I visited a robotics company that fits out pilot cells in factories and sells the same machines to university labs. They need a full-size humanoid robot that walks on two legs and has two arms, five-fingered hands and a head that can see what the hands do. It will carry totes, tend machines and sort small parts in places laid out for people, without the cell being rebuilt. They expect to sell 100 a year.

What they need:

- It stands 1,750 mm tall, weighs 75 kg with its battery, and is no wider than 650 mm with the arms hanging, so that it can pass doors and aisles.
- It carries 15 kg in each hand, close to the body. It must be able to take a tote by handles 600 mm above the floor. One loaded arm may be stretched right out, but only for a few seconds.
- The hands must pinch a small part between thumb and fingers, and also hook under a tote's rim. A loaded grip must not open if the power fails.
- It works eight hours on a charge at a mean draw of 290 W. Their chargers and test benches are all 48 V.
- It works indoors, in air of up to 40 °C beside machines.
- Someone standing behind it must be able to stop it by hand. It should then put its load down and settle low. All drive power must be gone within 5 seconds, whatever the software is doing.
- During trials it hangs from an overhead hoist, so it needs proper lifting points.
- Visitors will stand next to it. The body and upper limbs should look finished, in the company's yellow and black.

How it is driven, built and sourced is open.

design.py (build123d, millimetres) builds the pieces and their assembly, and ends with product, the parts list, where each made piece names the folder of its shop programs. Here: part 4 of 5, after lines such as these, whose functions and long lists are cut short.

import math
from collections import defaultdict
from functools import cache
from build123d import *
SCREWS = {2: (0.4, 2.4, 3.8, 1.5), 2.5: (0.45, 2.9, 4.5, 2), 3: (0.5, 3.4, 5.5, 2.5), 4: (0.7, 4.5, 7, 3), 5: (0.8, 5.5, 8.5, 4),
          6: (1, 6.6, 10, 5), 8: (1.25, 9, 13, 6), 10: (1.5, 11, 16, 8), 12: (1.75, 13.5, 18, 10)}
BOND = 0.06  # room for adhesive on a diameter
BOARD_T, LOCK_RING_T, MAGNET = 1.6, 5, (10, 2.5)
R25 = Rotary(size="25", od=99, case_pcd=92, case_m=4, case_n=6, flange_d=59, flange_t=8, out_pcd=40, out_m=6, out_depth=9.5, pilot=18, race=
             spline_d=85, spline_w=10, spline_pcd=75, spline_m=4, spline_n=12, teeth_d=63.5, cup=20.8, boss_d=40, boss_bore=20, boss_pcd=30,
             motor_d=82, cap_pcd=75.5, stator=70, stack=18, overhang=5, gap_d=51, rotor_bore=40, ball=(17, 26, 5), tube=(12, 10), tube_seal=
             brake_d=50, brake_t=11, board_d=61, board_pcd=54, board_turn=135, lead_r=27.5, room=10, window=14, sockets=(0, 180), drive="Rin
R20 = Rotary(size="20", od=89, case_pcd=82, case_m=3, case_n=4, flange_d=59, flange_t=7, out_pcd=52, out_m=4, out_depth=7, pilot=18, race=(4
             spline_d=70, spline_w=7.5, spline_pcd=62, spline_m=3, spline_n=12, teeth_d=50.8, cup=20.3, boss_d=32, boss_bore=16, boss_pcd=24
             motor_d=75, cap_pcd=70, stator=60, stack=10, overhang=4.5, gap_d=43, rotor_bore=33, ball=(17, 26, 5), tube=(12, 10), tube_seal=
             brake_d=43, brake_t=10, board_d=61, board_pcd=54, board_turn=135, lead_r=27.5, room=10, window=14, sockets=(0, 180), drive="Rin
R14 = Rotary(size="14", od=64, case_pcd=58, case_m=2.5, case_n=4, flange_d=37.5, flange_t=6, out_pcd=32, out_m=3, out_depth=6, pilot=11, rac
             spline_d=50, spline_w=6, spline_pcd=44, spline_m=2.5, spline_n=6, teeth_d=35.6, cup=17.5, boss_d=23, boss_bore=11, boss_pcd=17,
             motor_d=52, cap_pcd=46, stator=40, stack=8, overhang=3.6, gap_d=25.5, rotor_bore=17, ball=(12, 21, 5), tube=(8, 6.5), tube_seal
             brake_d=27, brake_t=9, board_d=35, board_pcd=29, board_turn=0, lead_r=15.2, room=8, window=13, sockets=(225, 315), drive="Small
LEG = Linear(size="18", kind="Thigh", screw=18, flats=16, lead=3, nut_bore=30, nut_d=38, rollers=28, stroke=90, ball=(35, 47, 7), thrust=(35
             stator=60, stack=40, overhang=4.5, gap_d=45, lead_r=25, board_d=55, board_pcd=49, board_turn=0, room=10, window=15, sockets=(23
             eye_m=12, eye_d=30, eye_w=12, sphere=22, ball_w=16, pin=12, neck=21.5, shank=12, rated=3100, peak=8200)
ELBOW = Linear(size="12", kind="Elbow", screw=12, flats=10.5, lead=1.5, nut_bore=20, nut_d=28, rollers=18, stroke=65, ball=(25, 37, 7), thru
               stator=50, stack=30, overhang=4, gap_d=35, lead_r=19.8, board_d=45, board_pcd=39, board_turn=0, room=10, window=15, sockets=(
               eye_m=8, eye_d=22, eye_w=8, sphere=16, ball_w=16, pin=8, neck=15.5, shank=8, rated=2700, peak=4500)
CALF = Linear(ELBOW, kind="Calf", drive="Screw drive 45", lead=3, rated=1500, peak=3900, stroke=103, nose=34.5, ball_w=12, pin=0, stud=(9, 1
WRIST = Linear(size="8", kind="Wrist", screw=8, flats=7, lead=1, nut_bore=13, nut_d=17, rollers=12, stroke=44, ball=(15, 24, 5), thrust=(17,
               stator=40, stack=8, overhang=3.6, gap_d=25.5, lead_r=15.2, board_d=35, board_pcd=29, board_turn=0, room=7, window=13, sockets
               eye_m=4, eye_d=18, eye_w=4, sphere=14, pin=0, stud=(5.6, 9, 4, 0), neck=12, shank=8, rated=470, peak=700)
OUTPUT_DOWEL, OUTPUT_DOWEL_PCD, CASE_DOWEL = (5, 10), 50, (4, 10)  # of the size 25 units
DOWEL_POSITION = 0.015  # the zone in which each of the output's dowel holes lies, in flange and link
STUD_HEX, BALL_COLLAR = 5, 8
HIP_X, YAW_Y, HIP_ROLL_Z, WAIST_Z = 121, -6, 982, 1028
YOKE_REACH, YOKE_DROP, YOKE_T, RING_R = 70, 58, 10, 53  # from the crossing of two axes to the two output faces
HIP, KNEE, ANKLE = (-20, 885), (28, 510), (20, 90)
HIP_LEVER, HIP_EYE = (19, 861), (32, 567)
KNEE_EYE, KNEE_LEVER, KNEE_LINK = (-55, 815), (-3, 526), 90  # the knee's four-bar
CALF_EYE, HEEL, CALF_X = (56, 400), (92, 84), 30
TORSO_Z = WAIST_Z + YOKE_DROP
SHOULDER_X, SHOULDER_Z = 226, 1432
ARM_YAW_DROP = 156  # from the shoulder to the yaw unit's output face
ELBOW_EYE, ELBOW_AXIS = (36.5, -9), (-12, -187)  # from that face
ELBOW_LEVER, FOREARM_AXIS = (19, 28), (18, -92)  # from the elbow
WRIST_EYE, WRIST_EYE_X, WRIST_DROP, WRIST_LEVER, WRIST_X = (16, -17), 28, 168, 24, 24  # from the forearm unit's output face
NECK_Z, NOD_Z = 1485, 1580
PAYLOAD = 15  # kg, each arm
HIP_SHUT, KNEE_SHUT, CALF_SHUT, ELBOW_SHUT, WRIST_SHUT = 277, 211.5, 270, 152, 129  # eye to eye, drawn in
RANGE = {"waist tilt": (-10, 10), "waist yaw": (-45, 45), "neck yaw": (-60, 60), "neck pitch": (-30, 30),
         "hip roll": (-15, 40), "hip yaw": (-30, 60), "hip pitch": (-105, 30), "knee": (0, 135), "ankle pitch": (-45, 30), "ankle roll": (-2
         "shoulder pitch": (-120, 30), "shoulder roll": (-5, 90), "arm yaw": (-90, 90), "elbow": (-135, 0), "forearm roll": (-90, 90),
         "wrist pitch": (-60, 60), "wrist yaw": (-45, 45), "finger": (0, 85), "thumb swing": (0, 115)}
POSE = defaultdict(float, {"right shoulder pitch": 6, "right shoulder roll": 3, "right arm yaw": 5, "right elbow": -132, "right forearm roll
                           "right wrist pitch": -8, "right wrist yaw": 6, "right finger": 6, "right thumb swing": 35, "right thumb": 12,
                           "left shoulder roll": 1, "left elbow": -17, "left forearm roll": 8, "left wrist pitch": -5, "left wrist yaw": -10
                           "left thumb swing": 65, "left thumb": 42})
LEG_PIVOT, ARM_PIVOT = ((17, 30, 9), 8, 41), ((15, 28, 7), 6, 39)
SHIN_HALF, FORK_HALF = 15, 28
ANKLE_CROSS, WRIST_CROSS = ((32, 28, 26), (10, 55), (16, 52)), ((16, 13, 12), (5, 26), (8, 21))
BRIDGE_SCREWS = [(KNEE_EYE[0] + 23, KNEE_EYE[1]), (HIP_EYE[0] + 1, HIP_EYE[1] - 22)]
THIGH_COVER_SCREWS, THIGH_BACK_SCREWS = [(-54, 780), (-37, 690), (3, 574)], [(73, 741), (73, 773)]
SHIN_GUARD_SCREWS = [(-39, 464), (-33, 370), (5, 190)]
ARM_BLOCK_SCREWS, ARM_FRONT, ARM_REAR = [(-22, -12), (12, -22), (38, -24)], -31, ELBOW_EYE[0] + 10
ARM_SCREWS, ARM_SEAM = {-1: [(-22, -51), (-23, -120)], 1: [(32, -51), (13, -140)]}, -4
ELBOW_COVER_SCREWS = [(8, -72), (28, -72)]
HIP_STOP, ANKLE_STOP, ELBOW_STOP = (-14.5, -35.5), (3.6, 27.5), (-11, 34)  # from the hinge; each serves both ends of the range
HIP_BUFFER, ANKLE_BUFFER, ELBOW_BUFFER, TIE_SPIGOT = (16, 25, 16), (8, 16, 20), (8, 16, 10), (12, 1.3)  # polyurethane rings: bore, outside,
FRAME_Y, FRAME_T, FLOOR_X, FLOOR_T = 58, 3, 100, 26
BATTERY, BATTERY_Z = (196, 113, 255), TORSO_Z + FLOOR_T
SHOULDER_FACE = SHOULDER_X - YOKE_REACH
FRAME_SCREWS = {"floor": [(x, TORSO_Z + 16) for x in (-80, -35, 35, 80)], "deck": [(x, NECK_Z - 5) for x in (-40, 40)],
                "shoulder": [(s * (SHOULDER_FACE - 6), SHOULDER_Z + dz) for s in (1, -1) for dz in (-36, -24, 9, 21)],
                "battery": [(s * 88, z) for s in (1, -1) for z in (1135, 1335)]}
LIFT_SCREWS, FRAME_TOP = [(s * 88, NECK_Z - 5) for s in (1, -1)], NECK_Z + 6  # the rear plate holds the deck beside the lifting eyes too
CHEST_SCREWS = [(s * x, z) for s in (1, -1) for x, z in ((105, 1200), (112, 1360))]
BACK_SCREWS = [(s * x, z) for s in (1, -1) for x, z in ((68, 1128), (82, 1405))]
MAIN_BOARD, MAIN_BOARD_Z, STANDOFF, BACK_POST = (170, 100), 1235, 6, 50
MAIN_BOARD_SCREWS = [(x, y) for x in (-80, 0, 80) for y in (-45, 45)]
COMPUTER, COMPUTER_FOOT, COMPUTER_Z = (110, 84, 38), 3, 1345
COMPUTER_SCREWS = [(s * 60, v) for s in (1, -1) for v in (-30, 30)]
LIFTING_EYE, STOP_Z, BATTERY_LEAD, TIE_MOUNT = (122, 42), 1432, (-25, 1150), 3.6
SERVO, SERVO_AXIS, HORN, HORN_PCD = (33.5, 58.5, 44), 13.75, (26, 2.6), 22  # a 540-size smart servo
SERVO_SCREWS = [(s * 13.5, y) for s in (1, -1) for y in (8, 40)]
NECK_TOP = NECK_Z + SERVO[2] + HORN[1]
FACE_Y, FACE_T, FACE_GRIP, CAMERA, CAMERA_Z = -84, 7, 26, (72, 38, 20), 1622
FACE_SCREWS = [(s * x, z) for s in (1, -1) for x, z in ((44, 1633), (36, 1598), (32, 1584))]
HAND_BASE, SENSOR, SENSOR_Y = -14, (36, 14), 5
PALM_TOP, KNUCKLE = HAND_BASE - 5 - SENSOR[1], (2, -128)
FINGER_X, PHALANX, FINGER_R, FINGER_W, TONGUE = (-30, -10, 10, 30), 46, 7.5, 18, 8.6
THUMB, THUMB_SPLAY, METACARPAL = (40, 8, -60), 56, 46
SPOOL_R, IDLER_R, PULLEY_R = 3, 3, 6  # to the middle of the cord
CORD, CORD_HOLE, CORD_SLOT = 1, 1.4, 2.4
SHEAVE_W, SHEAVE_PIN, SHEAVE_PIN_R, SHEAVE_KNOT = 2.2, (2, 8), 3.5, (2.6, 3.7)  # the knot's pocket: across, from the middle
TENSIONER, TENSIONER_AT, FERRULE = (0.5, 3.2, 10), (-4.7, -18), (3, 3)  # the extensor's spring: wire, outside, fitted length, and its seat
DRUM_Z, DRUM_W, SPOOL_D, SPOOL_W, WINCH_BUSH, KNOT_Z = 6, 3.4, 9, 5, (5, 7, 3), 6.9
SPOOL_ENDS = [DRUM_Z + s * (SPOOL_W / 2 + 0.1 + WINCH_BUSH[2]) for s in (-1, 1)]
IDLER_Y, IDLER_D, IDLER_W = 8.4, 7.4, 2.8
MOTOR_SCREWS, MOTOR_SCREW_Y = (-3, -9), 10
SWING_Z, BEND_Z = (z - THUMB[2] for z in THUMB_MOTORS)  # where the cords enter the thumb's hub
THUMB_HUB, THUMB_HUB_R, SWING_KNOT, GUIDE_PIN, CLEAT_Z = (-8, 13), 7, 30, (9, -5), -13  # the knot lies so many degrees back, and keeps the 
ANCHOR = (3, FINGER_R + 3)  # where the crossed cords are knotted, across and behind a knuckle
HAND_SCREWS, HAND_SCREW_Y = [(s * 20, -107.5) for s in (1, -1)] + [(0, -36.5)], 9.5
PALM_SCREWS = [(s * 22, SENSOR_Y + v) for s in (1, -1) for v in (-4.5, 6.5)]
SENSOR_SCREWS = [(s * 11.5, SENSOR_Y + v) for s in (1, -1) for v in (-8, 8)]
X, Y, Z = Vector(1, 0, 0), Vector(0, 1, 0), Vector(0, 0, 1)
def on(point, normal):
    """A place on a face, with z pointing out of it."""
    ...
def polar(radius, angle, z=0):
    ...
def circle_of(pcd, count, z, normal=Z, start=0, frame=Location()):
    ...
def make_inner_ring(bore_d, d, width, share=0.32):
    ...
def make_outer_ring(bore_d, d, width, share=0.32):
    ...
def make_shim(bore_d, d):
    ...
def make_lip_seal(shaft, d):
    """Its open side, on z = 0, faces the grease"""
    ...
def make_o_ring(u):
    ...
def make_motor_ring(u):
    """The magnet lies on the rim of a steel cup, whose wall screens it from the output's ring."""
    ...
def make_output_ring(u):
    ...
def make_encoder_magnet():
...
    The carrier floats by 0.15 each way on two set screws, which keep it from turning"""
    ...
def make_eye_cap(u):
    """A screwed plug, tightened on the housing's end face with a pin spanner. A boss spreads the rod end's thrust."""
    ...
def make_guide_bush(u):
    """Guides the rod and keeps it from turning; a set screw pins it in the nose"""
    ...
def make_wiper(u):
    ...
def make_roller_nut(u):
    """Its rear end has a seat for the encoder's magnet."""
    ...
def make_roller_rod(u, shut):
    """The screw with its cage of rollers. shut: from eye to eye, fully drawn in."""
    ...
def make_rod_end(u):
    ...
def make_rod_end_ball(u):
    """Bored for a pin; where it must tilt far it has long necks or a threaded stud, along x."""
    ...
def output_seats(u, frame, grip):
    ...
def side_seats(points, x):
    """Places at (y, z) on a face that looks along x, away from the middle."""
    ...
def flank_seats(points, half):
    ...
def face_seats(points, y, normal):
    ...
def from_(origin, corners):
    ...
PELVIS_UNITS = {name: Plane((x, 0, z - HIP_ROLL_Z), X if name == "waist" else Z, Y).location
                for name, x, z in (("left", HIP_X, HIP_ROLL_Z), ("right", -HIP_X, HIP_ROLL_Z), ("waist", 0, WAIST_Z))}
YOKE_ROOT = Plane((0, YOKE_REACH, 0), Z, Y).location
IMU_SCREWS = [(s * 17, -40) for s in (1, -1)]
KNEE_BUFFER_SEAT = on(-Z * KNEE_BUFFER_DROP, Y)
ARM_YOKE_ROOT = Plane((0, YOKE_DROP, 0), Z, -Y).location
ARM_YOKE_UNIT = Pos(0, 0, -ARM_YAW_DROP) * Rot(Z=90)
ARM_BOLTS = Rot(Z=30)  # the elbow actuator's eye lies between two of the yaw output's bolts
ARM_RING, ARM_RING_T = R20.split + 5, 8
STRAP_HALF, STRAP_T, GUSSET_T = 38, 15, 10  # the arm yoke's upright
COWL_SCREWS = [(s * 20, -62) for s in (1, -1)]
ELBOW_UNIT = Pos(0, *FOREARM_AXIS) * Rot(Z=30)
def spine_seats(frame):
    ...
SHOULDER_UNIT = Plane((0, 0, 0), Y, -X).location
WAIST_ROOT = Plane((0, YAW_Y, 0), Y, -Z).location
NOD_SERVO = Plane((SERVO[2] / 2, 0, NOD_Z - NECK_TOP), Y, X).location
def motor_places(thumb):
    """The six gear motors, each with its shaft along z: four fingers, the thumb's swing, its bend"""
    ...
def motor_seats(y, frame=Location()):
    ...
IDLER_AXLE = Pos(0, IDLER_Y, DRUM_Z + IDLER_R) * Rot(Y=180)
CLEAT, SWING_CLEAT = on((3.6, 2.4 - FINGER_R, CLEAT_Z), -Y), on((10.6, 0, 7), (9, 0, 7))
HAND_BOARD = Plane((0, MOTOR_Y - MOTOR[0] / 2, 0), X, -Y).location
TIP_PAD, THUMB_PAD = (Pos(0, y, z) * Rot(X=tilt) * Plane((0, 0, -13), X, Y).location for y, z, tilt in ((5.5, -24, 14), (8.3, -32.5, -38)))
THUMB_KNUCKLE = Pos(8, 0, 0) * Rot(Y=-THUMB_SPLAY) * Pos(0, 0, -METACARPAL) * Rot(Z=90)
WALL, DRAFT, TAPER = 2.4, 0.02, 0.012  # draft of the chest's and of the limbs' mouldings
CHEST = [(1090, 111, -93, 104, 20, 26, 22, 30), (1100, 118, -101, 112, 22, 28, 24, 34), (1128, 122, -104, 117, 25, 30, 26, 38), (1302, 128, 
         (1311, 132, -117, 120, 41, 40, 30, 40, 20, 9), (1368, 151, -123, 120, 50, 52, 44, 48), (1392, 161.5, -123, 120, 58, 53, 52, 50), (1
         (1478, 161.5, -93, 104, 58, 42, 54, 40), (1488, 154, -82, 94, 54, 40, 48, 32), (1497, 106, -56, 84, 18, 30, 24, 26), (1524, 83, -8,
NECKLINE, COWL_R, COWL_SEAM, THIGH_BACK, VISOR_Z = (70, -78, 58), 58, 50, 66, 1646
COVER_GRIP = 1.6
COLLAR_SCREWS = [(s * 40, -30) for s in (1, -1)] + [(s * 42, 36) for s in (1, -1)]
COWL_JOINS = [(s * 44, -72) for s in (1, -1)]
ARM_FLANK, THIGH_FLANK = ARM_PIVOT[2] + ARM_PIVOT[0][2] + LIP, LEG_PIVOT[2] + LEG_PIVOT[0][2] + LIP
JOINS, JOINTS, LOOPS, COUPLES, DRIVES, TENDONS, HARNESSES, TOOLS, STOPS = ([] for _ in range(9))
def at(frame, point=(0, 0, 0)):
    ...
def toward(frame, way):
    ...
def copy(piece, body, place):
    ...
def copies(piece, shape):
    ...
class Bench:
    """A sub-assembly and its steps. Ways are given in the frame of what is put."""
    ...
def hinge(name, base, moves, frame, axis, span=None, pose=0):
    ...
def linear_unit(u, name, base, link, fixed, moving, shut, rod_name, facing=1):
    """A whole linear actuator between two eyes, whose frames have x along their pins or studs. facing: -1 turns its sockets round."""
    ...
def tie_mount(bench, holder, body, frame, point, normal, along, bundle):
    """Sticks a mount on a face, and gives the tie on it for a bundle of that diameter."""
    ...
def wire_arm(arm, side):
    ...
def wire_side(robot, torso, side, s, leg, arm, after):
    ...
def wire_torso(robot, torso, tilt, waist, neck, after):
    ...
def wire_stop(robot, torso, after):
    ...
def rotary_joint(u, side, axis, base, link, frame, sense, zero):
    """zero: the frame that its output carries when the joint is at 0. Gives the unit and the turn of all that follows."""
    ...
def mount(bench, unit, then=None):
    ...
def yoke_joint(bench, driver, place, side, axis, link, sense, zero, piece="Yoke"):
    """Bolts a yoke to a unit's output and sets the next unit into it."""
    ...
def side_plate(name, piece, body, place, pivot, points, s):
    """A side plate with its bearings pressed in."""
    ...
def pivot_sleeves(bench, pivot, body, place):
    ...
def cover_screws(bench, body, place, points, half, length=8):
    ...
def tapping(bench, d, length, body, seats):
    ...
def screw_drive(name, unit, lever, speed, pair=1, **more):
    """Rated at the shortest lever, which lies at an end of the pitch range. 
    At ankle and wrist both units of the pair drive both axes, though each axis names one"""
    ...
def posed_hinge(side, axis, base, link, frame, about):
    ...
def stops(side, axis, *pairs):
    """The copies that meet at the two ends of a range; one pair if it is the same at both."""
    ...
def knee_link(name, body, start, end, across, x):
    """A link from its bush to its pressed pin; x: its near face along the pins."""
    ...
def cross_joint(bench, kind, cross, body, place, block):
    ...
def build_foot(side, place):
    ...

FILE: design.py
def build_leg(side, s, stand, fork):
    """From the thigh down. stand: where the standing robot's frame has gone with the hip fork."""
    thigh, shin, cross, foot, rocker, coupler = (f"{side} {part}" for part in ("thigh", "shin", "ankle cross", "foot", "knee rocker", "knee coupler"))
    upper = posed_hinge(side, "hip pitch", fork, thigh, stand * Pos(0, *HIP), X) * stand
    lower = posed_hinge(side, "knee", thigh, shin, upper * Pos(0, *KNEE), X) * upper
    pitched = posed_hinge(side, "ankle pitch", shin, cross, lower * Pos(0, *ANKLE), X) * lower
    rolled = posed_hinge(side, "ankle roll", cross, foot, pitched * Pos(0, *ANKLE), Y * s) * pitched
    across, pivot, lever = Vector(toward(upper, X)), Vector(at(upper, (0, *HIP_EYE))), Vector(at(lower, (0, *KNEE_LEVER)))
    elbow = (pivot + lever) / 2 + (lever - pivot).normalized().cross(across) * math.sqrt(KNEE_LINK ** 2 - (lever - pivot).length ** 2 / 4)
    knuckle = Pos(elbow - upper.position) * upper
    hinge(rocker, thigh, rocker, upper * Pos(0, *HIP_EYE), X)
    hinge(coupler, rocker, coupler, knuckle, X)
    LOOPS.append({"between": [coupler, shin], "at": list(lever), "axis": list(across)})
    hip = linear_unit(LEG, f"{side} hip", thigh, fork, upper * Pos(0, *HIP_EYE), stand * Pos(0, *HIP_LEVER), HIP_SHUT, "Hip")
    knee = linear_unit(LEG, f"{side} knee", thigh, rocker, upper * Pos(0, *KNEE_EYE), knuckle, KNEE_SHUT, "Knee")
    screw_drive(f"{side} hip pitch", hip, 17.3, 200)
    screw_drive(f"{side} knee", knee, 24.6, 200)

    leg, top = Bench(f"{side} leg"), Bench(f"{side} upper bridge")
    anvil = leg.put("Lower bridge", thigh, upper * Pos(0, *HIP_EYE))
    leg.fit(hip, upper, Z)
    rockers = [knee_link(f"{rocker} {'ab'[x < 0]}", rocker, pivot, elbow, across, x) for x in (8.1, -14.9)]
    for link in rockers:
        leg.fit(link, upper, -Y)
    leg.put("Dowel 12x90", thigh, upper * on((-45, *HIP_EYE), X))
    plates = [side_plate(f"{side} thigh plate {n}", f"Thigh plate {n}", thigh, upper * Pos(0, *HIP), LEG_PIVOT, [(0, 0, fork), (*from_(HIP, [KNEE])[0], shin)], k) for n, k in (("left", 1), ("right", -1))]
    leg.ties = [tie_mount(plate, plate.plate, thigh, upper, (k * LEG_PIVOT[2], *((-14, 818) if k == s else (-10, 707.5))), -X * k, -Z, 5.2 if k == s else 4.6) for plate, k in zip(plates, (1, -1))]
    leg.ties.append(tie_mount(plates[s < 0], plates[s < 0].plate, thigh, upper, (s * LEG_PIVOT[2], 8, 560), -X * s, -Z, 6))
    leg.fit(plates[0], upper, X)
    top.put("Upper bridge", thigh, upper * Pos(0, *KNEE_EYE))
    top.fit(knee, upper, -Y)
    leg.fit(top, upper, -Y)
    leg.put("Dowel 12x90", thigh, upper * on((-45, *KNEE_EYE), X), -Z)
    brace, middle = Bench(f"{side} hip tie"), upper * Pos(0, *HIP) * Pos(0, *HIP_STOP)
    brace.put("Hip tie", thigh, middle * on((0, 0, 0), X))
    leg.buffers = [brace.put("Hip buffer", thigh, middle * seat, travel=25) for seat in flank_seats([(0, 0)], LEG_PIVOT[2] - HIP_BUFFER[2])]
    leg.fit(brace, upper, -X)
    leg.fit(plates[1], upper, -X)
    for x in (LEG_PIVOT[2] + 4, -LEG_PIVOT[2] - 4):
        leg.screws(6, 16, thigh, [upper * seat for seat in side_seats(BRIDGE_SCREWS, x)] + [middle * side_seats([(0, 0)], x)[0]])

    calf = Bench(f"{side} shin")
    bone = calf.put("Shin", shin, lower * Pos(0, *KNEE))
    calf.put("Knee hub", shin, lower * on((0, *KNEE), X), press=bone)
    calf.put("Lever bush", shin, lower * on((-SHIN_HALF, *KNEE_LEVER), X), press=bone)
    for seat in flank_seats([ANKLE], ANKLE_CROSS[0][0] / 2 + 1.05):
        calf.put("Pitch bush", shin, lower * seat, -Z, 13, press=bone)
    stops(side, "knee", (bone, anvil), (calf.put("Knee buffer", shin, lower * Pos(0, *KNEE) * KNEE_BUFFER_SEAT, travel=50), anvil))
    instep, shoe = lower * Pos(0, *ANKLE) * on((0, *ANKLE_STOP), X), build_foot(side, rolled)
    buffer = calf.put("Ankle buffer", shin, instep * Pos(0, 0, -ANKLE_BUFFER[2] / 2), Vector(toward(instep.inverse() * lower, Y)), 40)
    JOINS.append([buffer, calf.put("Dowel 8x55", shin, instep * Pos(0, 0, -27.5), travel=60, press=bone), "glue"])
    stops(side, "ankle pitch", (shoe.keel, buffer))
    stops(side, "ankle roll", (shoe.keel, bone))
    block = calf.put("Ankle cross block", cross, pitched * Pos(0, *ANKLE), -Z)
    calf.fit(shoe, rolled, -Z)
    cross_joint(calf, "Ankle", ANKLE_CROSS, cross, pitched * Pos(0, *ANKLE), block)
    pair = []
    for k, which in ((s, "outer"), (-s, "inner")):
        stud = Rot(Z=90 + 90 * k)
        pair.append(linear_unit(CALF, f"{side} {which} calf", shin, foot, lower * Pos(k * CALF_X, *CALF_EYE) * stud, rolled * Pos(k * CALF_X, *HEEL) * stud, CALF_SHUT, "Calf", k))
        calf.fit(pair[-1], lower, X * k)
    screw_drive(f"{side} ankle pitch", pair[0], 45, 130, 2, **{"with": f"{side} ankle roll"})
    screw_drive(f"{side} ankle roll", pair[1], 20.6, 230, 2, **{"with": f"{side} ankle pitch"})
    couplers = [knee_link(f"{coupler} {'ab'[x < 0]}", coupler, elbow, lever, across, x) for x in (15.1, -21.9)]
    for link, k in zip(couplers, (1, -1)):
        calf.fit(link, lower, X * k, 60)
    for bench, body, place, links in ((calf, coupler, lower * Pos(0, *KNEE_LEVER), couplers), (leg, rocker, knuckle, rockers)):
        if bench is leg:
            leg.fit(calf, lower, -Z)
            pivot_sleeves(leg, LEG_PIVOT, shin, lower * Pos(0, *KNEE))
        pin = bench.put("Link pin", body, place * Plane.YZ.location, -Z, 90)
        JOINS.extend([pin, link.link, "press"] for link in links)
        bench.put("E-clip 9", body, place * Plane.YZ.location * Pos(0, 0, 22.42), -X, 20, snap=pin)

    leg.hip, leg.knee, leg.calves, leg.upper, leg.lower, leg.bone = hip, knee, pair, upper, lower, bone
    return leg


def dress_leg(bench, side, leg):
    thigh, shin = f"{side} thigh", f"{side} shin"
    for piece, body, place, way, points, half in (("Shin guard", shin, leg.lower, -Y, SHIN_GUARD_SCREWS, SHIN_HALF), ("Thigh back", thigh, leg.upper, Y, THIGH_BACK_SCREWS, THIGH_FLANK),
                                                  ("Thigh cover", thigh, leg.upper, -Y, THIGH_COVER_SCREWS, THIGH_FLANK)):
        bench.put(piece, body, place, way, 200)
        cover_screws(bench, body, place, points, half)


def tendon(*points):
    """A braided Vectran cord, which breaks at 1000 N and doesn't creep, through (body, place, direction) in turn; its turns on the spool are left out"""
    TENDONS.append({"d": CORD, "finish": "white plastic", "through": list(points)})


def on_wheel(body, wheel, x, r, *headings):
    """Where a cord lies on a wheel that turns about x. Headings count from -z toward -y; a negative r is the wheel's back."""
    return [[body, at(wheel * Rot(X=-angle), (x, r, 0)), toward(wheel * Rot(X=-angle), -Z)] for angle in headings]


def heading(first, r1, second, r2):
    """Of the cord from one wheel to the next, in the first one's frame."""
    _, y, z = (first.inverse() * second).position
    return math.degrees(math.atan2(-y, -z) - math.asin((r2 - r1) / math.hypot(y, z)))


def cleat_screw(bench, body, seat):
    bench.screws(2.2, 6.5, body, [seat], "Tapping screw ")


def cord_end(body, wheel, side):
    """A flexor ends in a knot in its sheave, a fingertip's extensor at its cleat."""
    return on_wheel(body, wheel, -0.5, PULLEY_R, 90)[0] if side > 0 else on_wheel(body, wheel * Pos(0, 0, CLEAT_Z), 0.5, -PULLEY_R, 0)[0]


def sheave(bench, body, frame, bone):
    bench.put("Finger sheave", body, frame * Plane.YZ.offset(-SHEAVE_W / 2).location, Y, 20)
    for s in (1, -1):
        bench.put("Sheave pin", body, frame * on((-SHEAVE_PIN[1] / 2, s * SHEAVE_PIN_R, 0), X), travel=15, press=bone)


def build_digit(bench, name, base, root, bend, piece="Fingertip", pad=TIP_PAD):
    """Two phalanges. Cords from the piece before wrap the first pulley and cross to the second, which so bends as far as the first."""
    near, far = name + " phalanx", name + " tip"
    first = root * Rot(X=bend)
    second = first * Pos(0, 0, -PHALANX) * Rot(X=bend)
    digit, end, seat = Bench(name), Bench(far), first * on((0, *TENSIONER_AT), -Z)
    bone = digit.put("Phalanx", near, first)
    sheave(digit, near, first, bone)
    spring = digit.put("Cord spring", near, seat, travel=40, press=bone)
    digit.put("Cord ferrule", near, seat * Pos(0, 0, TENSIONER[2]), travel=30, press=spring)
    tip = end.put(piece, far, second)
    sheave(end, far, second, tip)
    end.put("Finger pad", far, second * pad, travel=10, glue=tip)
    digit.fit(end, second, -Z, 30)
    digit.put("Finger pin", near, first * on((-9, 0, -PHALANX), X), travel=25, press=bone)
    cleat_screw(digit, far, second * CLEAT)
    bench.fit(digit, first, -Z, 30)
    hinge(name, base, near, root, X, RANGE["finger"], bend)
    hinge(far, near, far, second, X, RANGE["finger"], bend)
    COUPLES.append({"follows": far, "drive": name, "ratio": 1, "cable": True})
    for s in (1, -1):
        anchor, across = (s * ANCHOR[0], -FINGER_R, ANCHOR[1]), heading(first, s * PULLEY_R, second, -s * PULLEY_R)
        onto = on_wheel(base, root, s * 0.5, s * PULLEY_R, heading(root * Pos(anchor), 0, root, s * PULLEY_R))
        tendon([base, at(root, anchor), onto[0][2]], *onto, *on_wheel(near, first, s * 0.5, s * PULLEY_R, across),
               *on_wheel(near, first * Pos(0, 0, -PHALANX), s * 0.5, -s * PULLEY_R, across), cord_end(far, second, -s))
    return base, root, near, first


def wrist_bushes(bench, axis, body, place, along, fork):
    for s in (1, -1):
        bench.put(f"Wrist {axis} bush", body, place * on(along * s * (Vector(WRIST_CROSS[0]).dot(along) / 2 + 0.05), along * s), -Z, 7, press=fork)


def build_winch(hand, name, body, seat, palm):
    """A gear motor with its spool and bushes, screwed into the palm. Gives the motor.
    The motor only closes the grip: its backstop then bears the load without current, 2.4 N m a finger, where the payload in a hook grip asks 1.03."""
    reel, winch = name + " spool", Bench(name + " winch")
    parts = [copy("Finger motor", body, seat), copy("Finger motor shaft", reel, seat)]
    winch.put("Spool", reel, seat)
    for z, way in ((SPOOL_ENDS[0], -Z), (SPOOL_ENDS[1] - WINCH_BUSH[2], Z)):
        winch.put("Winch bush", body, seat * Pos(0, 0, z), way, 10, glue=palm)
    winch.step(parts, seat, -Z, 15)
    hand.fit(winch, seat, -Y, 30)
    hand.screws(2, 6, body, motor_seats(MOTOR_SCREW_Y, seat))
    hinge(reel, body, reel, seat * Pos(0, 0, DRUM_Z), Z)
    COUPLES.append({"follows": reel, "drive": name, "ratio": PULLEY_R / SPOOL_R, "cable": True})
    DRIVES.append({"joint": name, "by": parts, "rated": 0.9, "peak": 1.8, "speed": 150, "brake": True, **({"with": name + " swing"} if name.endswith("thumb") else {})})
    return parts[0]

def build_hand(side, thumb, place):
    body, hand, (tx, ty, tz) = f"{side} hand", Bench(f"{side} hand"), THUMB
    palm = hand.put(f"Palm {side}", body, place)
    seats = [place * seat for seat in motor_places(thumb)]
    for seat in seats:
        for s in (1, -1):
            hand.path([copy("Cord idler", body, seat * IDLER_AXLE * on(X * s * SPOOL_R, X))], seat, (0, 0, IDLER_D - 0.6), (2 * s, 0, 0), (0, 0, 30))
    for s in (1, -1):
        hand.put("Knuckle pin", body, seats[0] * IDLER_AXLE * on(-X * FINGER_X[0], X * s), travel=45, press=palm)
    hand.put("Thumb pin", body, place * Pos(*at(motor_places(thumb)[-1] * IDLER_AXLE)[:2], PALM_TOP - 38), travel=45, press=palm)
    names = [f"{side} {finger}" for finger in ("little", "ring", "middle", "index")[::thumb]]
    driven = [build_digit(hand, name, body, place * Pos(x, *KNUCKLE), POSE[f"{side} finger"]) for name, x in zip(names, FINGER_X)]
    for s in (1, -1):
        hand.put("Knuckle pin", body, place * on((0, *KNUCKLE), X * s), travel=45, press=palm)
    root, base = place * Pos(thumb * tx, ty, tz) * Rot(Z=90 - 90 * thumb), f"{side} metacarpal"
    swing = posed_hinge(side, "thumb swing", body, base, root, Z * thumb)
    swung, digit = swing * root, Bench(f"{side} whole thumb")
    bone = digit.put("Metacarpal", base, swung)
    digit.put("Guide pin", base, swung * face_seats([GUIDE_PIN], -7, Y)[0], travel=25, press=bone)
    for s in (1, -1):
        digit.put("Cord idler", base, swung * Pos(0, 0, BEND_Z + s * (IDLER_W / 2 + 0.1)), -X, 20)
    cleat_screw(digit, base, swung * SWING_CLEAT)
    hub, pin = (Pos(Vector(at(root, Z * z)) - seat.position) * seat * Rot(Y=180) for z, seat in zip((SWING_Z, BEND_Z), seats[4:]))
    driven += [(body, hub, base, swing * hub), build_digit(digit, f"{side} thumb", base, swung * THUMB_KNUCKLE, POSE[f"{side} thumb"], "Thumb tip", THUMB_PAD)]
    digit.put("Finger pin", base, swung * THUMB_KNUCKLE * on(-X * 9, X), travel=25, press=bone)
    hand.fit(digit, swung, X, 40)
    hand.put("Thumb pin", body, root * Pos(0, 0, THUMB_HUB[0] - 3), travel=35, press=palm)
    motors = []
    for name, seat, (fork, pulley, link, frame) in zip(names + [f"{side} thumb swing", f"{side} thumb"], seats, driven):
        motors.append(build_winch(hand, name, body, seat, palm))
        axle = seat * IDLER_AXLE
        for s in (1, -1):
            if name.endswith("thumb"):
                guide, lane = swung * Pos(GUIDE_PIN[0], 0, GUIDE_PIN[1]) * Rot(Y=-THUMB_SPLAY) * Rot(Z=90), -s * (IDLER_W / 2 + 0.1)
                off, onto = heading(axle, IDLER_R, pin, s * IDLER_R), heading(guide, -2, pulley, s * PULLEY_R)
                between = [*on_wheel(body, pin, lane, s * IDLER_R, off, off + s * 90, off + s * 180), *on_wheel(base, swing * pin, lane, s * IDLER_R, s * 20), *on_wheel(base, guide, -s * 0.5, -2, onto)]
            else:
                off = onto = heading(axle, IDLER_R, pulley, s * PULLEY_R)
                between = []
            if name.endswith("swing"):
                end = on_wheel(link, frame, -s * 0.5, s * PULLEY_R, 90 + SWING_KNOT if s > 0 else -90)
            elif s > 0:
                end = [cord_end(link, frame, s)]
            else:
                end = [[link, at(frame * Pos(0, *TENSIONER_AT), Z * z), toward(frame, -Z)] for z in (4, -TENSIONER[2] - FERRULE[1])]
            tendon(*on_wheel(name + " spool", axle * Pos(0, -IDLER_Y, 0), -s * SPOOL_R, IDLER_R, -90), *on_wheel(body, axle, -s * SPOOL_R, IDLER_R, -90, (off - 90) / 2, off),
                   *between, *on_wheel(fork, pulley, -s * 0.5, s * PULLEY_R, onto), *end)
    hand.board = hand.put("Hand board" if thumb > 0 else "Hand board left", body, place * HAND_BOARD, travel=30)
    JOINS.extend([hand.board, motor, "solder"] for motor in motors)
    hand.sensor = hand.put("Force sensor", body, place * Pos(0, SENSOR_Y, PALM_TOP), travel=30)
    tapping(hand, 2.9, 9.5, body, [place * Pos(x, y, PALM_TOP + 3) for x, y in PALM_SCREWS])
    hand.yoke = hand.put("Wrist yoke", body, place, travel=30)
    hand.screws(3, 10, body, [place * Pos(x, y, HAND_BASE) for x, y in SENSOR_SCREWS])
    wrist_bushes(hand, "yaw", body, place, Y, hand.yoke)
    hand.frame = place
    TOOLS.append({"on": palm, "at": at(place, (0, 30, -100)), "payload_kg": PAYLOAD})
    return hand


def build_arm(bench, side, s, pitch, stand):
    """From the shoulder's pitch output outward. stand: the shoulder's centre, as that unit has turned it."""
    yoke, upper, elbow, forearm, cross, palm = (f"{side} {part}" for part in ("arm yoke", "upper arm", "elbow block", "forearm", "wrist cross", "hand"))
    roll, move = yoke_joint(bench, pitch, stand * Plane((0, 0, 0), Z * s, -Y).location, side, "shoulder roll", yoke, s, stand * ARM_YOKE_ROOT, "Shoulder yoke")
    rolled, hanger = move * stand, Bench(yoke)
    yaw, move = rotary_joint(R20, side, "arm yaw", yoke, upper, rolled * ARM_YOKE_UNIT, s, rolled * Pos(0, 0, -ARM_YAW_DROP) * ARM_BOLTS)
    hanger.put("Arm yoke", yoke, rolled)
    hanger.fit(yaw, rolled, -Z)
    hanger.screws(3, 20, yoke, circle_of(R20.case_pcd, 6, ARM_RING + ARM_RING_T, frame=yaw.frame))
    bench.fit(hanger, rolled, Y, 6, (0, 6, -150))
    bench.screws(6, 16, yoke, output_seats(R25, roll.out, 7))

    top = yaw.out * ARM_BOLTS.inverse()
    bent = posed_hinge(side, "elbow", upper, elbow, top * Pos(0, *ELBOW_AXIS), X) * top * Pos(0, *ELBOW_AXIS)
    block = bench.put("Arm block", upper, top, -Z)
    bench.screws(4, 12, upper, output_seats(R20, yaw.out, 6))
    pusher = linear_unit(ELBOW, f"{side} elbow", upper, elbow, top * Pos(0, *ELBOW_EYE), bent * Pos(0, *ELBOW_LEVER), ELBOW_SHUT, "Elbow", -1)
    screw_drive(f"{side} elbow", pusher, 12.8, 230)
    bench.fit(pusher, top, -Z)
    bench.put("Dowel 8x90", upper, top * on((-45 * s, *ELBOW_EYE), X * s), press=block)

    lower = Bench(f"{side} lower arm")
    knuckle = lower.put("Elbow block", elbow, bent)
    twist, _ = rotary_joint(R14, side, "forearm roll", elbow, forearm, bent * ELBOW_UNIT, s, bent * Pos(0, *FOREARM_AXIS) * Rot(Z=90 * s))
    mount(lower, twist, polar(120, 60, R14.face + 2.5))
    spine = lower.put("Forearm spine", forearm, twist.out, -Z)
    for seat in spine_seats(Location()):
        lower.path([copy("Screw M3x10", forearm, twist.out * seat)], twist.out, (0, 0, -12), (3 * seat.position.X, 0, 0))
    wrist = twist.out * Pos(0, 0, -WRIST_DROP)
    wrist_bushes(lower, "pitch", forearm, wrist, X, spine)
    pitched = posed_hinge(side, "wrist pitch", forearm, cross, wrist, X) * wrist
    yawed = posed_hinge(side, "wrist yaw", cross, palm, pitched, Y * s) * pitched
    centre = lower.put("Wrist cross block", cross, pitched, -Z)
    hand = build_hand(side, -s, yawed)
    lower.fit(hand, yawed, -Z)
    cross_joint(lower, "Wrist", WRIST_CROSS, cross, pitched, centre)
    pair = []
    for k, which in ((1, "first"), (-1, "second")):
        stud = Rot(Z=90 + 90 * k)
        eyes = twist.out * Pos(k * WRIST_EYE_X, *WRIST_EYE) * stud, yawed * Pos(k * WRIST_X, WRIST_LEVER, 0) * stud
        pair.append(linear_unit(WRIST, f"{side} {which} wrist", forearm, palm, *eyes, WRIST_SHUT, "Wrist", k))
        lower.fit(pair[-1], twist.out, X * k)
        for body, eye in zip((forearm, palm), eyes):
            lower.screws(WRIST.stud[2], 30, body, [eye * on(-X * BALL_COLLAR, -X)])
    screw_drive(f"{side} wrist pitch", pair[0], 11.4, 230, 2, **{"with": f"{side} wrist yaw"})
    screw_drive(f"{side} wrist yaw", pair[1], 11.4, 230, 2, **{"with": f"{side} wrist pitch"})
    bench.fit(lower, pusher.frame, Z)
    bench.put("Dowel 8x70", elbow, bent * on((-35 * s, *ELBOW_LEVER), X * s), press=knuckle)
    plates = []
    for n, k in (("left", 1), ("right", -1)):
        plates.append(side_plate(f"{side} arm plate {n}", f"Arm plate {n}", upper, top, ARM_PIVOT, [(*ELBOW_AXIS, elbow)], k))
        seat = top * Pos(0, *ELBOW_AXIS) * side_seats([ELBOW_STOP], k * (ARM_PIVOT[2] - ELBOW_BUFFER[2]))[0]
        pin = plates[-1].put("Dowel 8x18", upper, seat, -Z, 25, press=plates[-1].plate)
        buffer = plates[-1].put("Elbow buffer", upper, seat, -Z, 25, glue=pin)
        bench.fit(plates[-1], top, X * k, 12)
        bench.screws(4, 10, upper, [top * seat for seat in side_seats(ARM_BLOCK_SCREWS, k * (ARM_PIVOT[2] + 4))])
    pivot_sleeves(bench, ARM_PIVOT, elbow, bent)
    stops(side, "elbow", (knuckle, buffer))
    bench.units, bench.hand, bench.frames = (pitch, roll, yaw, pusher, twist, *pair), hand, (rolled, top, bent)
    bench.spine, bench.plate = spine, plates[1].plate


def dress_arm(bench, side, arm):
    (rolled, top, bent), hand = arm.frames, arm.hand.frame
    yoke, upper, elbow, palm = (f"{side} {part}" for part in ("arm yoke", "upper arm", "elbow block", "hand"))
    bench.put("Hand back", palm, hand, -Y, 30)
    tapping(bench, 2.2, 20, palm, [hand * seat for seat in face_seats(HAND_SCREWS, HAND_SCREW_Y, Y)])
    for n, k in (("left", 1), ("right", -1)):
        bench.put(f"Elbow cuff {n}", elbow, bent, X * k, 60)
    cover_screws(bench, elbow, bent, ELBOW_COVER_SCREWS, ARM_PIVOT[2] - 1, 6)
    for piece, way, points in (("Arm cover", -Y, ARM_SCREWS[-1]), ("Arm back", Y, ARM_SCREWS[1])):
        bench.put(piece, upper, top, way, 60)
        if way.Y < 0:  # it clears a folded forearm
            bench.steps[-1] = {"put": bench.steps[-1]["put"], "path": [toward(top, (0, -20, 0)), toward(top, (0, -120, 80))]}
        cover_screws(bench, upper, top, points, ARM_FLANK)
    bench.put(f"Cowl back {side}", yoke, rolled, Y)
    bench.screws(3, 8, yoke, [rolled * seat for seat in face_seats(COWL_SCREWS, YOKE_DROP + STRAP_T + COVER_GRIP, Y)])
    bench.put(f"Cowl {side}", yoke, rolled, -Y, 125)
    tapping(bench, 2.9, 9.5, yoke, [rolled * seat for seat in face_seats(COWL_JOINS, COWL_SEAM + COVER_GRIP, Y)])


def servo(bench, name, base, link, place):
    """A neck servo. Gives its case and the turn of all that follows."""
    move = posed_hinge("", name, base, link, place, Z)
    parts = [copy("Neck servo", base, place), copy("Neck servo horn", link, move * place)]
    bench.step(parts, place, Z, 60)
    bench.screws(2.5, 10, base, [place * on((x, y, -SERVO[2] - 6), -Z) for x, y in SERVO_SCREWS])
    DRIVES.append({"joint": name, "by": parts, "rated": 3, "peak": 10, "speed": 180})
    return parts[0], move


def build_neck(stand):
    neck, base = Bench("neck"), stand * Pos(0, 0, NECK_TOP - HORN[1]) * Rot(Z=180)
    neck.put("Neck deck", "torso", stand * Pos(0, 0, NECK_Z))
    first, move = servo(neck, "neck yaw", "torso", "neck", base)
    post_ = move * stand * Pos(0, 0, NECK_TOP)
    neck.put("Neck post", "neck", post_)
    neck.screws(2.5, 6, "neck", circle_of(HORN_PCD, 4, 4, start=45, frame=post_))
    second, nod = servo(neck, "neck pitch", "neck", "head", post_ * NOD_SERVO)
    neck.head, face = nod * move * stand, Bench("face")
    face.put("Head frame", "head", neck.head * Pos(0, 0, NOD_Z))
    neck.camera = face.put("Depth camera", "head", neck.head * Pos(0, FACE_Y, CAMERA_Z), -Y)
    face.screws(3, 12, "head", [neck.head * on((s * 15, FACE_Y + FACE_T, CAMERA_Z), Y) for s in (1, -1)])
    neck.fit(face, neck.head, X, 30)
    neck.screws(2.5, 8, "head", circle_of(HORN_PCD, 4, HORN[1] + 6, start=45, frame=nod * post_ * NOD_SERVO))
    neck.servos, neck.turned = (first, second), move * stand
    return neck


def dress_head(bench, head):
    helmet = Bench("helmet")
    jaw = helmet.put("Jaw", "head", head)
    face = helmet.put("Face plate", "head", head, glue=jaw)
    left = helmet.put("Helmet left", "head", head, X, glue=jaw)
    visor = helmet.put("Visor", "head", head, -X, glue=left)
    right = helmet.put("Helmet right", "head", head, -X, glue=jaw)
    JOINS.extend([[visor, right, "glue"], [face, left, "glue"], [face, right, "glue"]])
    bench.fit(helmet, head, -Y, 40, (0, -40, 200))
    tapping(bench, 2.9, 32, "head", [head * seat for seat in face_seats(FACE_SCREWS, FACE_Y - FACE_GRIP, -Y)])


SIDES = (("left", 1), ("right", -1))


def lay_out():
    """Places every copy, and gives the order of assembly."""
    robot, pelvis = Bench("robot"), Pos(0, YAW_Y + YOKE_REACH, HIP_ROLL_Z)
    robot.put("Pelvis", "pelvis", pelvis)
    robot.imu = robot.put("Inertial sensor", "pelvis", pelvis * Plane((0, R25.face, IMU_SCREWS[0][1]), X, Y).location)
    robot.screws(3, 10, "pelvis", [pelvis * seat for seat in face_seats(IMU_SCREWS, R25.face + 3, Y)])
    yokes = {"waist": Pos(0, YAW_Y, WAIST_Z) * Rot(Y=180), **{side: Pos(s * HIP_X, YAW_Y, HIP_ROLL_Z) for side, s in SIDES}}
    rolls = {side: rotary_joint(R25, side, "hip roll", "pelvis", f"{side} hip yoke", pelvis * PELVIS_UNITS[side], -s, yokes[side] * YOKE_ROOT) for side, s in SIDES}
    tilt, tilted = rotary_joint(R25, "", "waist tilt", "pelvis", "waist yoke", pelvis * PELVIS_UNITS["waist"], 1, yokes["waist"] * YOKE_ROOT)
    for unit in (tilt, rolls["left"][0], rolls["right"][0]):
        mount(robot, unit)
    waist, move = yoke_joint(robot, tilt, tilted * yokes["waist"], "", "waist yaw", "torso", -1, tilted * Pos(0, 0, TORSO_Z) * WAIST_ROOT)
    torso, legs, arms = move * tilted, {}, {}

    for side, s in SIDES:
        (roll, rolled), fork = rolls[side], f"{side} hip fork"
        yaw, move = yoke_joint(robot, roll, rolled * yokes[side], side, "hip yaw", fork, s, rolled * yokes[side] * Pos(0, 0, -YOKE_DROP))
        stand = move * rolled * Pos(s * HIP_X, 0, 0)
        clevis = robot.put("Hip fork", fork, stand * Pos(0, *HIP), -Z)
        robot.screws(6, 14, fork, output_seats(R25, yaw.out, 5))
        leg = legs[side] = build_leg(side, s, stand, fork)
        robot.fit(leg, leg.upper, -Z, 80)
        pivot_sleeves(robot, LEG_PIVOT, fork, stand * Pos(0, *HIP))
        robot.put("Dowel 12x80", fork, stand * on((-40 * s, *HIP_LEVER), X * s), press=clevis)
        stops(side, "hip pitch", (clevis, leg.buffers[0]))
        leg.roll, leg.yaw, leg.stand, leg.fork = roll, yaw, stand, clevis

    robot.floor = robot.put("Torso floor", "torso", torso * Pos(0, 0, TORSO_Z))
    robot.screws(6, 14, "torso", output_seats(R25, waist.out, 5))
    frame_screws = lambda which, k: robot.screws(5, 12, "torso", [torso * seat for seat in face_seats(sum((FRAME_SCREWS[w] for w in which), []), k * (FRAME_Y + FRAME_T), Y * k)])
    robot.back = robot.put("Rear frame plate", "torso", torso * Pos(0, FRAME_Y + FRAME_T, TORSO_Z) * Plane.XZ.location, -Z)
    robot.battery = robot.put("Battery", "torso", torso * Pos(0, 0, BATTERY_Z), -Y)
    frame_screws(("floor", "battery"), 1)
    for side, s in SIDES:
        arm, centre = Bench(f"{side} arm"), torso * Pos(s * SHOULDER_X, 0, SHOULDER_Z)
        plate = torso * Pos(s * SHOULDER_FACE, 0, SHOULDER_Z) * Rot(Z=90 - 90 * s)
        arm.put("Shoulder plate", "torso", plate)
        pitch, move = rotary_joint(R25, side, "shoulder pitch", "torso", f"{side} shoulder yoke", plate * SHOULDER_UNIT, -s, centre * Plane((0, 0, 0), Z * s, -Y).location * YOKE_ROOT)
        mount(arm, pitch)
        build_arm(arm, side, s, pitch, move * centre)
        wire_arm(arm, side)
        dress_arm(arm, side, arm)
        robot.fit(arm, torso, X * s, 200)
        arms[side] = arm
    neck = build_neck(torso)
    robot.fit(neck, torso, Z)
    frame_screws(("shoulder", "deck"), 1)
    robot.screws(5, 12, "torso", [torso * seat for seat in face_seats(LIFT_SCREWS, FRAME_Y + FRAME_T, Y)])
    robot.put("Front frame plate", "torso", torso * Pos(0, -FRAME_Y, TORSO_Z) * Plane.XZ.location, travel=100)
    frame_screws(FRAME_SCREWS, -1)

    behind = lambda x, z, out=0: torso * Plane((x, FRAME_Y + FRAME_T + out, z), -X, Y).location
    robot.step([copy("Board standoff", "torso", behind(x, MAIN_BOARD_Z + z)) for x, z in MAIN_BOARD_SCREWS], torso, Y, 20)
    robot.board = robot.put("Main board", "torso", behind(0, MAIN_BOARD_Z, STANDOFF))
    robot.screws(3, 6, "torso", [behind(x, MAIN_BOARD_Z + z, STANDOFF + BOARD_T) for x, z in MAIN_BOARD_SCREWS])
    robot.computer = robot.put("Computer", "torso", behind(0, COMPUTER_Z))
    robot.screws(3, 6, "torso", [behind(x, COMPUTER_Z + z, COMPUTER_FOOT) for x, z in COMPUTER_SCREWS])
    stuck = lambda x, z, along, bundle: tie_mount(robot, robot.back, "torso", torso, (x, FRAME_Y + FRAME_T, z), Y, along, bundle)
    robot.ties = {"neck": stuck(89, 1358, Z, 3.4), "nape": stuck(69, 1444, -X, 3.4), "stop": stuck(105, 1392, Z, 2.8)}
    for side, s in SIDES:
        robot.ties[side, "arm"], robot.ties[side, "leg"] = stuck(s * 73, 1390, Z, 5.2), stuck(s * 68, 1146, (s, 0, -1), 5.2)
        robot.ties[side, "waist"] = tie_mount(robot, robot.floor, "torso", torso, (s * FLOOR_X, -25, 1100), X * s, -Y, 5.2)
    robot.step([copy("Cover standoff", "torso", behind(x, z)) for x, z in BACK_SCREWS], torso, Y, 20)
    wired = robot.steps[-1]["put"][0]
    wire_torso(robot, torso, tilt, waist, neck, wired)
    for side, s in SIDES:
        wire_side(robot, torso, side, s, legs[side], arms[side], wired)
        robot.put(f"Collar {side}", "torso", torso, X * s, 60)
    robot.screws(3, 8, "torso", [torso * Pos(x, y, NECK_Z + COVER_GRIP) for x, y in COLLAR_SCREWS], clear=55)
    robot.step([copy("Lifting eye", "torso", torso * Pos(s * LIFTING_EYE[0], LIFTING_EYE[1], NECK_Z)) for _, s in SIDES], torso, Z, 30)

    for side, _ in SIDES:
        dress_leg(robot, side, legs[side])
    robot.put("Chest cover", "torso", torso, -Y, 70)
    tapping(robot, 4.8, 16, "torso", [torso * seat for seat in face_seats(CHEST_SCREWS, -FRAME_Y, Y)])
    back, button = Bench("back"), torso * on((0, CHEST[4][3], STOP_Z), Y)
    back.put("Back cover", "torso", torso)
    robot.stop = back.put("Stop button", "torso", button, travel=50)
    back.put("Stop button nut", "torso", button * Pos(0, 0, -WALL - 4), -Z, 50)
    robot.fit(back, torso, Y)
    robot.screws(3, 8, "torso", [behind(x, z, BACK_POST + COVER_GRIP) for x, z in BACK_SCREWS])
    dress_head(robot, neck.head)
    wire_stop(robot, torso, wired)
    return robot.steps


# ======== What the pieces are
AL7075, AL6061, STEEL = "aluminium 7075-T6", "aluminium 6061-T6", "alloy steel 42CrMo4"
YELLOW, SATIN, BLACK, HARD, BARE = "#f2c20c paint", "#17181a paint", "#1d1e21 anodised", "#55564f anodised", "aluminium"


def made(name, material, finish, **more):
    return {"folder": name.lower().replace(" ", "_"), "material": material, "finish": finish, **more}


def bought(name, material, finish, grams, **more):
    return {"bought": name, "material": material, "finish": finish, "grams": grams, **more}


def thread(male, d, start, end, pitch=None):
    return {"male": male, "d": d, "pitch": pitch or SCREWS[d][0], "from": list(start), "to": list(end)}


def tapped_at(places, m, depth):
    return [thread(False, m, at(place), at(place, -Z * depth)) for place in places]


def case_thread(u, male):
    return thread(male, u.thread, Z * (u.mouth + 1.8 * male), Z * (u.mouth + (5.5 if male else 6)), 1)


def nose_thread(u, male):
    return thread(male, u.nose_thread, Z * (u.front - 1.6 * male), Z * (u.front - (5.4 if male else 6)), 1)


def lock_thread(u, male):
    start = (u.race1 - u.nut0) * male
    return [thread(male, u.thrust[0], Z * (start - male), Z * (start + LOCK_RING_T), 1)]


def rod_thread(u, shut):
    return tapped_at([Pos(0, 0, shut - u.neck - u.nut0 - 2)], u.eye_m, u.shank + 2)


def shank_thread(u):
    return [thread(True, u.eye_m, Z * u.eye_d / 2, Z * u.deck)]


def stud_thread(u):
    _, reach, m, length = u.stud
    return thread(True, m, X * (reach + STUD_HEX), X * (reach + STUD_HEX + length))


def dowel_tolerances(frame, inward=-Z, pilot=R25.pilot):
    """A size 25 output face, or a link's seat on it. Both holes are reamed in one set-up, and gauged from the face and the pilot."""
    holes = [at(seat, inward * OUTPUT_DOWEL[1] / 4) for seat in output_dowels(Z, frame)]
    return {"general": "ISO 2768-mK", "datums": [at(frame, X * R25.out_pcd / 2), at(frame, (pilot / 2, 0, -1)), holes[0]],
            "features": [{"at": hole, "size": "H7", "position": DOWEL_POSITION} for hole in holes]}


ANGLES = defaultdict(float)


def stance(seconds, squat, **angles):
    """Angles count from standing and hold for both sides; a squat keeps the soles level."""
    ANGLES.update(angles, hip_pitch=-squat, knee=2 * squat, ankle_pitch=-squat)
    move = {}
    for axis in (*RANGE, "thumb"):
        for side in ("",) if axis.startswith(("waist", "neck")) else ("left ", "right "):
            for joint in ("index", "middle", "ring", "little") if axis == "finger" else (axis,):
                move[side + joint] = ANGLES[axis.replace(" ", "_")] - POSE[side + axis]
    return {"move": move, "seconds": seconds}


SHOW = [stance(1.4, 0, shoulder_pitch=-15, shoulder_roll=6, elbow=-80, finger=25, thumb_swing=108, thumb=28, neck_pitch=20),
        stance(1.8, 30, finger=0, thumb=0, shoulder_pitch=-35, shoulder_roll=14, arm_yaw=8, elbow=-35, thumb_swing=20, neck_pitch=15),
        stance(0.8, 30, shoulder_roll=4, arm_yaw=-6, wrist_pitch=15, finger=70, thumb_swing=35, thumb=25),
        stance(2.2, 6, hip_yaw=8, hip_roll=3, ankle_roll=3, shoulder_pitch=-30, elbow=-70, wrist_yaw=10, waist_yaw=35, waist_tilt=3, neck_yaw=20, neck_pitch=0)]

if __name__ == "__main__":
    order = lay_out()
    assembly = Compound(children=[
        *copies("Gear housing 25", make_gear_housing(R25)),  # Gear housing 25
        *copies("Output flange 25", make_output_flange(R25)),  # Output flange 25
        *copies("Cable tube 25", make_cable_tube(R25)),  # Cable tube 25
        *copies("Motor housing 25", make_motor_housing(R25)),  # Motor housing 25
        *copies("Rotor shaft 25", make_rotor_shaft(R25)),  # Rotor shaft 25
        *copies("Rear plate 25", make_rear_plate(R25)),  # Rear plate 25
        *copies("Rotary cap 25", make_rotary_cap(R25)),  # Rotary cap 25
        *copies("Race clamp 25", make_race_clamp(R25)),  # Race clamp 25
        *copies("Outer shim 25", make_shim(R25.race[1] - 4, R25.race[1] - 0.2)),  # Outer shim 25
        *copies("Inner shim 25", make_shim(R25.race[0], R25.race[0] + 5)),  # Inner shim 25
        *copies("O-ring 25", make_o_ring(R25)),  # O-ring 25
        *copies("Circular spline 25", make_circular_spline(R25)),  # Circular spline 25
        *copies("Flexspline 25", make_flexspline(R25)),  # Flexspline 25
        *copies("Wave generator 25", make_wave_generator(R25)),  # Wave generator 25
        *copies("Stator 25", make_stator(R25)),  # Stator 25
        *copies("Rotor 25", make_rotor(R25, R25.rotor_bore)),  # Rotor 25
        *copies("Brake 25", make_brake_body(R25)),  # Brake 25
        *copies("Brake disc 25", make_brake_disc(R25)),  # Brake disc 25
        *copies("Gear housing 20", make_gear_housing(R20)),  # Gear housing 20
        *copies("Output flange 20", make_output_flange(R20)),  # Output flange 20
        *copies("Cable tube 20", make_cable_tube(R20)),  # Cable tube 20
        *copies("Motor housing 20", make_motor_housing(R20)),  # Motor housing 20
        *copies("Rotor shaft 20", make_rotor_shaft(R20)),  # Rotor shaft 20
        *copies("Rear plate 20", make_rear_plate(R20)),  # Rear plate 20
        *copies("Rotary cap 20", make_rotary_cap(R20)),  # Rotary cap 20
        *copies("Race clamp 20", make_race_clamp(R20)),  # Race clamp 20
        *copies("Outer shim 20", make_shim(R20.race[1] - 4, R20.race[1] - 0.2)),  # Outer shim 20
        *copies("Inner shim 20", make_shim(R20.race[0], R20.race[0] + 5)),  # Inner shim 20
        *copies("O-ring 20", make_o_ring(R20)),  # O-ring 20
        *copies("Circular spline 20", make_circular_spline(R20)),  # Circular spline 20
        *copies("Flexspline 20", make_flexspline(R20)),  # Flexspline 20
        *copies("Wave generator 20", make_wave_generator(R20)),  # Wave generator 20
        *copies("Stator 20", make_stator(R20)),  # Stator 20
        *copies("Rotor 20", make_rotor(R20, R20.rotor_bore)),  # Rotor 20
        *copies("Brake 20", make_brake_body(R20)),  # Brake 20
        *copies("Brake disc 20", make_brake_disc(R20)),  # Brake disc 20
        *copies("Gear housing 14", make_gear_housing(R14)),  # Gear housing 14
        *copies("Output flange 14", make_output_flange(R14)),  # Output flange 14
        *copies("Cable tube 14", make_cable_tube(R14)),  # Cable tube 14
        *copies("Motor housing 14", make_motor_housing(R14)),  # Motor housing 14
        *copies("Rotor shaft 14", make_rotor_shaft(R14)),  # Rotor shaft 14
        *copies("Rear plate 14", make_rear_plate(R14)),  # Rear plate 14
        *copies("Rotary cap 14", make_rotary_cap(R14)),  # Rotary cap 14
        *copies("Race clamp 14", make_race_clamp(R14)),  # Race clamp 14
        *copies("Outer shim 14", make_shim(R14.race[1] - 4, R14.race[1] - 0.2)),  # Outer shim 14
        *copies("Inner shim 14", make_shim(R14.race[0], R14.race[0] + 5)),  # Inner shim 14
        *copies("O-ring 14", make_o_ring(R14)),  # O-ring 14
        *copies("Circular spline 14", make_circular_spline(R14)),  # Circular spline 14
        *copies("Flexspline 14", make_flexspline(R14)),  # Flexspline 14
        *copies("Wave generator 14", make_wave_generator(R14)),  # Wave generator 14
        *copies("Stator 14", make_stator(R14)),  # Stator 14
        *copies("Rotor 14", make_rotor(R14, R14.rotor_bore)),  # Rotor 14
        *copies("Brake 14", make_brake_body(R14)),  # Brake 14
        *copies("Brake disc 14", make_brake_disc(R14)),  # Brake disc 14
        *copies("Crossed roller 50 outer ring", make_outer_ring(*R25.race, 0.48)),  # Crossed roller 50 outer ring
        *copies("Crossed roller 50 inner ring", make_inner_ring(*R25.race, 0.48)),  # Crossed roller 50 inner ring
        *copies("Crossed roller 40 outer ring", make_outer_ring(*R20.race, 0.48)),  # Crossed roller 40 outer ring
        *copies("Crossed roller 40 inner ring", make_inner_ring(*R20.race, 0.48)),  # Crossed roller 40 inner ring
        *copies("Crossed roller 25 outer ring", make_outer_ring(*R14.race, 0.48)),  # Crossed roller 25 outer ring
        *copies("Crossed roller 25 inner ring", make_inner_ring(*R14.race, 0.48)),  # Crossed roller 25 inner ring
        *copies("Rotor bearing 17 outer ring", make_outer_ring(*R25.ball)),  # Rotor bearing 17 outer ring
        *copies("Rotor bearing 17 inner ring", make_inner_ring(*R25.ball)),  # Rotor bearing 17 inner ring
        *copies("Rotor bearing 12 outer ring", make_outer_ring(*R14.ball)),  # Rotor bearing 12 outer ring
        *copies("Rotor bearing 12 inner ring", make_inner_ring(*R14.ball)),  # Rotor bearing 12 inner ring
        *copies("Shaft seal 17", make_lip_seal(*R25.shaft_seal)),  # Shaft seal 17
        *copies("Shaft seal 12", make_lip_seal(*R25.tube_seal)),  # Shaft seal 12
        *copies("Shaft seal 8", make_lip_seal(*R14.tube_seal)),  # Shaft seal 8
        *copies("Thrust bearing 35 outer ring", make_outer_ring(*LEG.thrust)),  # Thrust bearing 35 outer ring
        *copies("Thrust bearing 35 inner ring", make_inner_ring(*LEG.thrust)),  # Thrust bearing 35 inner ring
        *copies("Thrust bearing 25 outer ring", make_outer_ring(*ELBOW.thrust)),  # Thrust bearing 25 outer ring
        *copies("Thrust bearing 25 inner ring", make_inner_ring(*ELBOW.thrust)),  # Thrust bearing 25 inner ring
        *copies("Thrust bearing 17 outer ring", make_outer_ring(*WRIST.thrust)),  # Thrust bearing 17 outer ring
        *copies("Thrust bearing 17 inner ring", make_inner_ring(*WRIST.thrust)),  # Thrust bearing 17 inner ring
        *copies("Tail bearing 35 outer ring", make_outer_ring(*LEG.ball)),  # Tail bearing 35 outer ring
        *copies("Tail bearing 35 inner ring", make_inner_ring(*LEG.ball)),  # Tail bearing 35 inner ring
        *copies("Tail bearing 25 outer ring", make_outer_ring(*ELBOW.ball)),  # Tail bearing 25 outer ring
        *copies("Tail bearing 25 inner ring", make_inner_ring(*ELBOW.ball)),  # Tail bearing 25 inner ring

        *copies("Tail bearing 15 outer ring", make_outer_ring(*WRIST.ball)),  # Tail bearing 15 outer ring
        *copies("Tail bearing 15 inner ring", make_inner_ring(*WRIST.ball)),  # Tail bearing 15 inner ring
        *copies("Lock ring 18", make_lock_ring(LEG)),  # Lock ring 18
        *copies("Lock ring 12", make_lock_ring(ELBOW)),  # Lock ring 12
        *copies("Lock ring 8", make_lock_ring(WRIST)),  # Lock ring 8
        *copies("Motor encoder ring 17", make_motor_ring(R25)),  # Motor encoder ring 17
        *copies("Motor encoder ring 12", make_motor_ring(R14)),  # Motor encoder ring 12
        *copies("Output encoder ring 12", make_output_ring(R25)),  # Output encoder ring 12
        *copies("Output encoder ring 8", make_output_ring(R14)),  # Output encoder ring 8
        *copies("Edge bush 12", make_edge_bush(R25)),  # Edge bush 12
        *copies("Edge bush 8", make_edge_bush(R14)),  # Edge bush 8
        *copies("Encoder magnet", make_encoder_magnet()),  # Encoder magnet
        *copies("Bearing carrier 18", make_bearing_carrier(LEG)),  # Bearing carrier 18
        *copies("Eye cap 18", make_eye_cap(LEG)),  # Eye cap 18
        *copies("Wiper 18", make_wiper(LEG)),  # Wiper 18
        *copies("Screw stator 18", make_stator(LEG)),  # Screw stator 18
        *copies("Screw rotor 18", make_rotor(LEG, LEG.nut_d + BOND)),  # Screw rotor 18
        *copies("Bearing carrier 12", make_bearing_carrier(ELBOW)),  # Bearing carrier 12
        *copies("Eye cap 12", make_eye_cap(ELBOW)),  # Eye cap 12
        *copies("Wiper 12", make_wiper(ELBOW)),  # Wiper 12
        *copies("Screw stator 12", make_stator(ELBOW)),  # Screw stator 12
        *copies("Screw rotor 12", make_rotor(ELBOW, ELBOW.nut_d + BOND)),  # Screw rotor 12
        *copies("Bearing carrier 8", make_bearing_carrier(WRIST)),  # Bearing carrier 8
        *copies("Eye cap 8", make_eye_cap(WRIST)),  # Eye cap 8
        *copies("Wiper 8", make_wiper(WRIST)),  # Wiper 8
        *copies("Screw stator 8", make_stator(WRIST)),  # Screw stator 8
        *copies("Screw rotor 8", make_rotor(WRIST, WRIST.nut_d + BOND)),  # Screw rotor 8
        *copies("Thigh screw housing", make_screw_housing(LEG)),  # Thigh screw housing
        *copies("Thigh screw nose", make_screw_nose(LEG)),  # Thigh screw nose
        *copies("Thigh guide bush", make_guide_bush(LEG)),  # Thigh guide bush
        *copies("Elbow screw housing", make_screw_housing(ELBOW)),  # Elbow screw housing
        *copies("Elbow screw nose", make_screw_nose(ELBOW)),  # Elbow screw nose
        *copies("Elbow guide bush", make_guide_bush(ELBOW)),  # Elbow guide bush
        *copies("Calf screw housing", make_screw_housing(CALF)),  # Calf screw housing
        *copies("Calf screw nose", make_screw_nose(CALF)),  # Calf screw nose
        *copies("Calf guide bush", make_guide_bush(CALF)),  # Calf guide bush
        *copies("Wrist screw housing", make_screw_housing(WRIST)),  # Wrist screw housing
        *copies("Wrist screw nose", make_screw_nose(WRIST)),  # Wrist screw nose
        *copies("Wrist guide bush", make_guide_bush(WRIST)),  # Wrist guide bush
        *copies("Hip roller nut", make_roller_nut(LEG)),  # Hip roller nut
        *copies("Hip roller screw", make_roller_rod(LEG, HIP_SHUT)),  # Hip roller screw
        *copies("Knee roller nut", make_roller_nut(LEG)),  # Knee roller nut
        *copies("Knee roller screw", make_roller_rod(LEG, KNEE_SHUT)),  # Knee roller screw
        *copies("Elbow roller nut", make_roller_nut(ELBOW)),  # Elbow roller nut
        *copies("Elbow roller screw", make_roller_rod(ELBOW, ELBOW_SHUT)),  # Elbow roller screw
        *copies("Calf roller nut", make_roller_nut(CALF)),  # Calf roller nut
        *copies("Calf roller screw", make_roller_rod(CALF, CALF_SHUT)),  # Calf roller screw
        *copies("Wrist roller nut", make_roller_nut(WRIST)),  # Wrist roller nut
        *copies("Wrist roller screw", make_roller_rod(WRIST, WRIST_SHUT)),  # Wrist roller screw
        *copies("Rod end M12", make_rod_end(LEG)),  # Rod end M12
        *copies("Rod end M12 ball", make_rod_end_ball(LEG)),  # Rod end M12 ball
        *copies("Rod end M8", make_rod_end(ELBOW)),  # Rod end M8
        *copies("Rod end M8 ball", make_rod_end_ball(ELBOW)),  # Rod end M8 ball
        *copies("Ball joint M8", make_rod_end(CALF)),  # Ball joint M8
        *copies("Ball joint M8 ball", make_rod_end_ball(CALF)),  # Ball joint M8 ball
        *copies("Ball joint M4", make_rod_end(WRIST)),  # Ball joint M4
        *copies("Ball joint M4 ball", make_rod_end_ball(WRIST)),  # Ball joint M4 ball
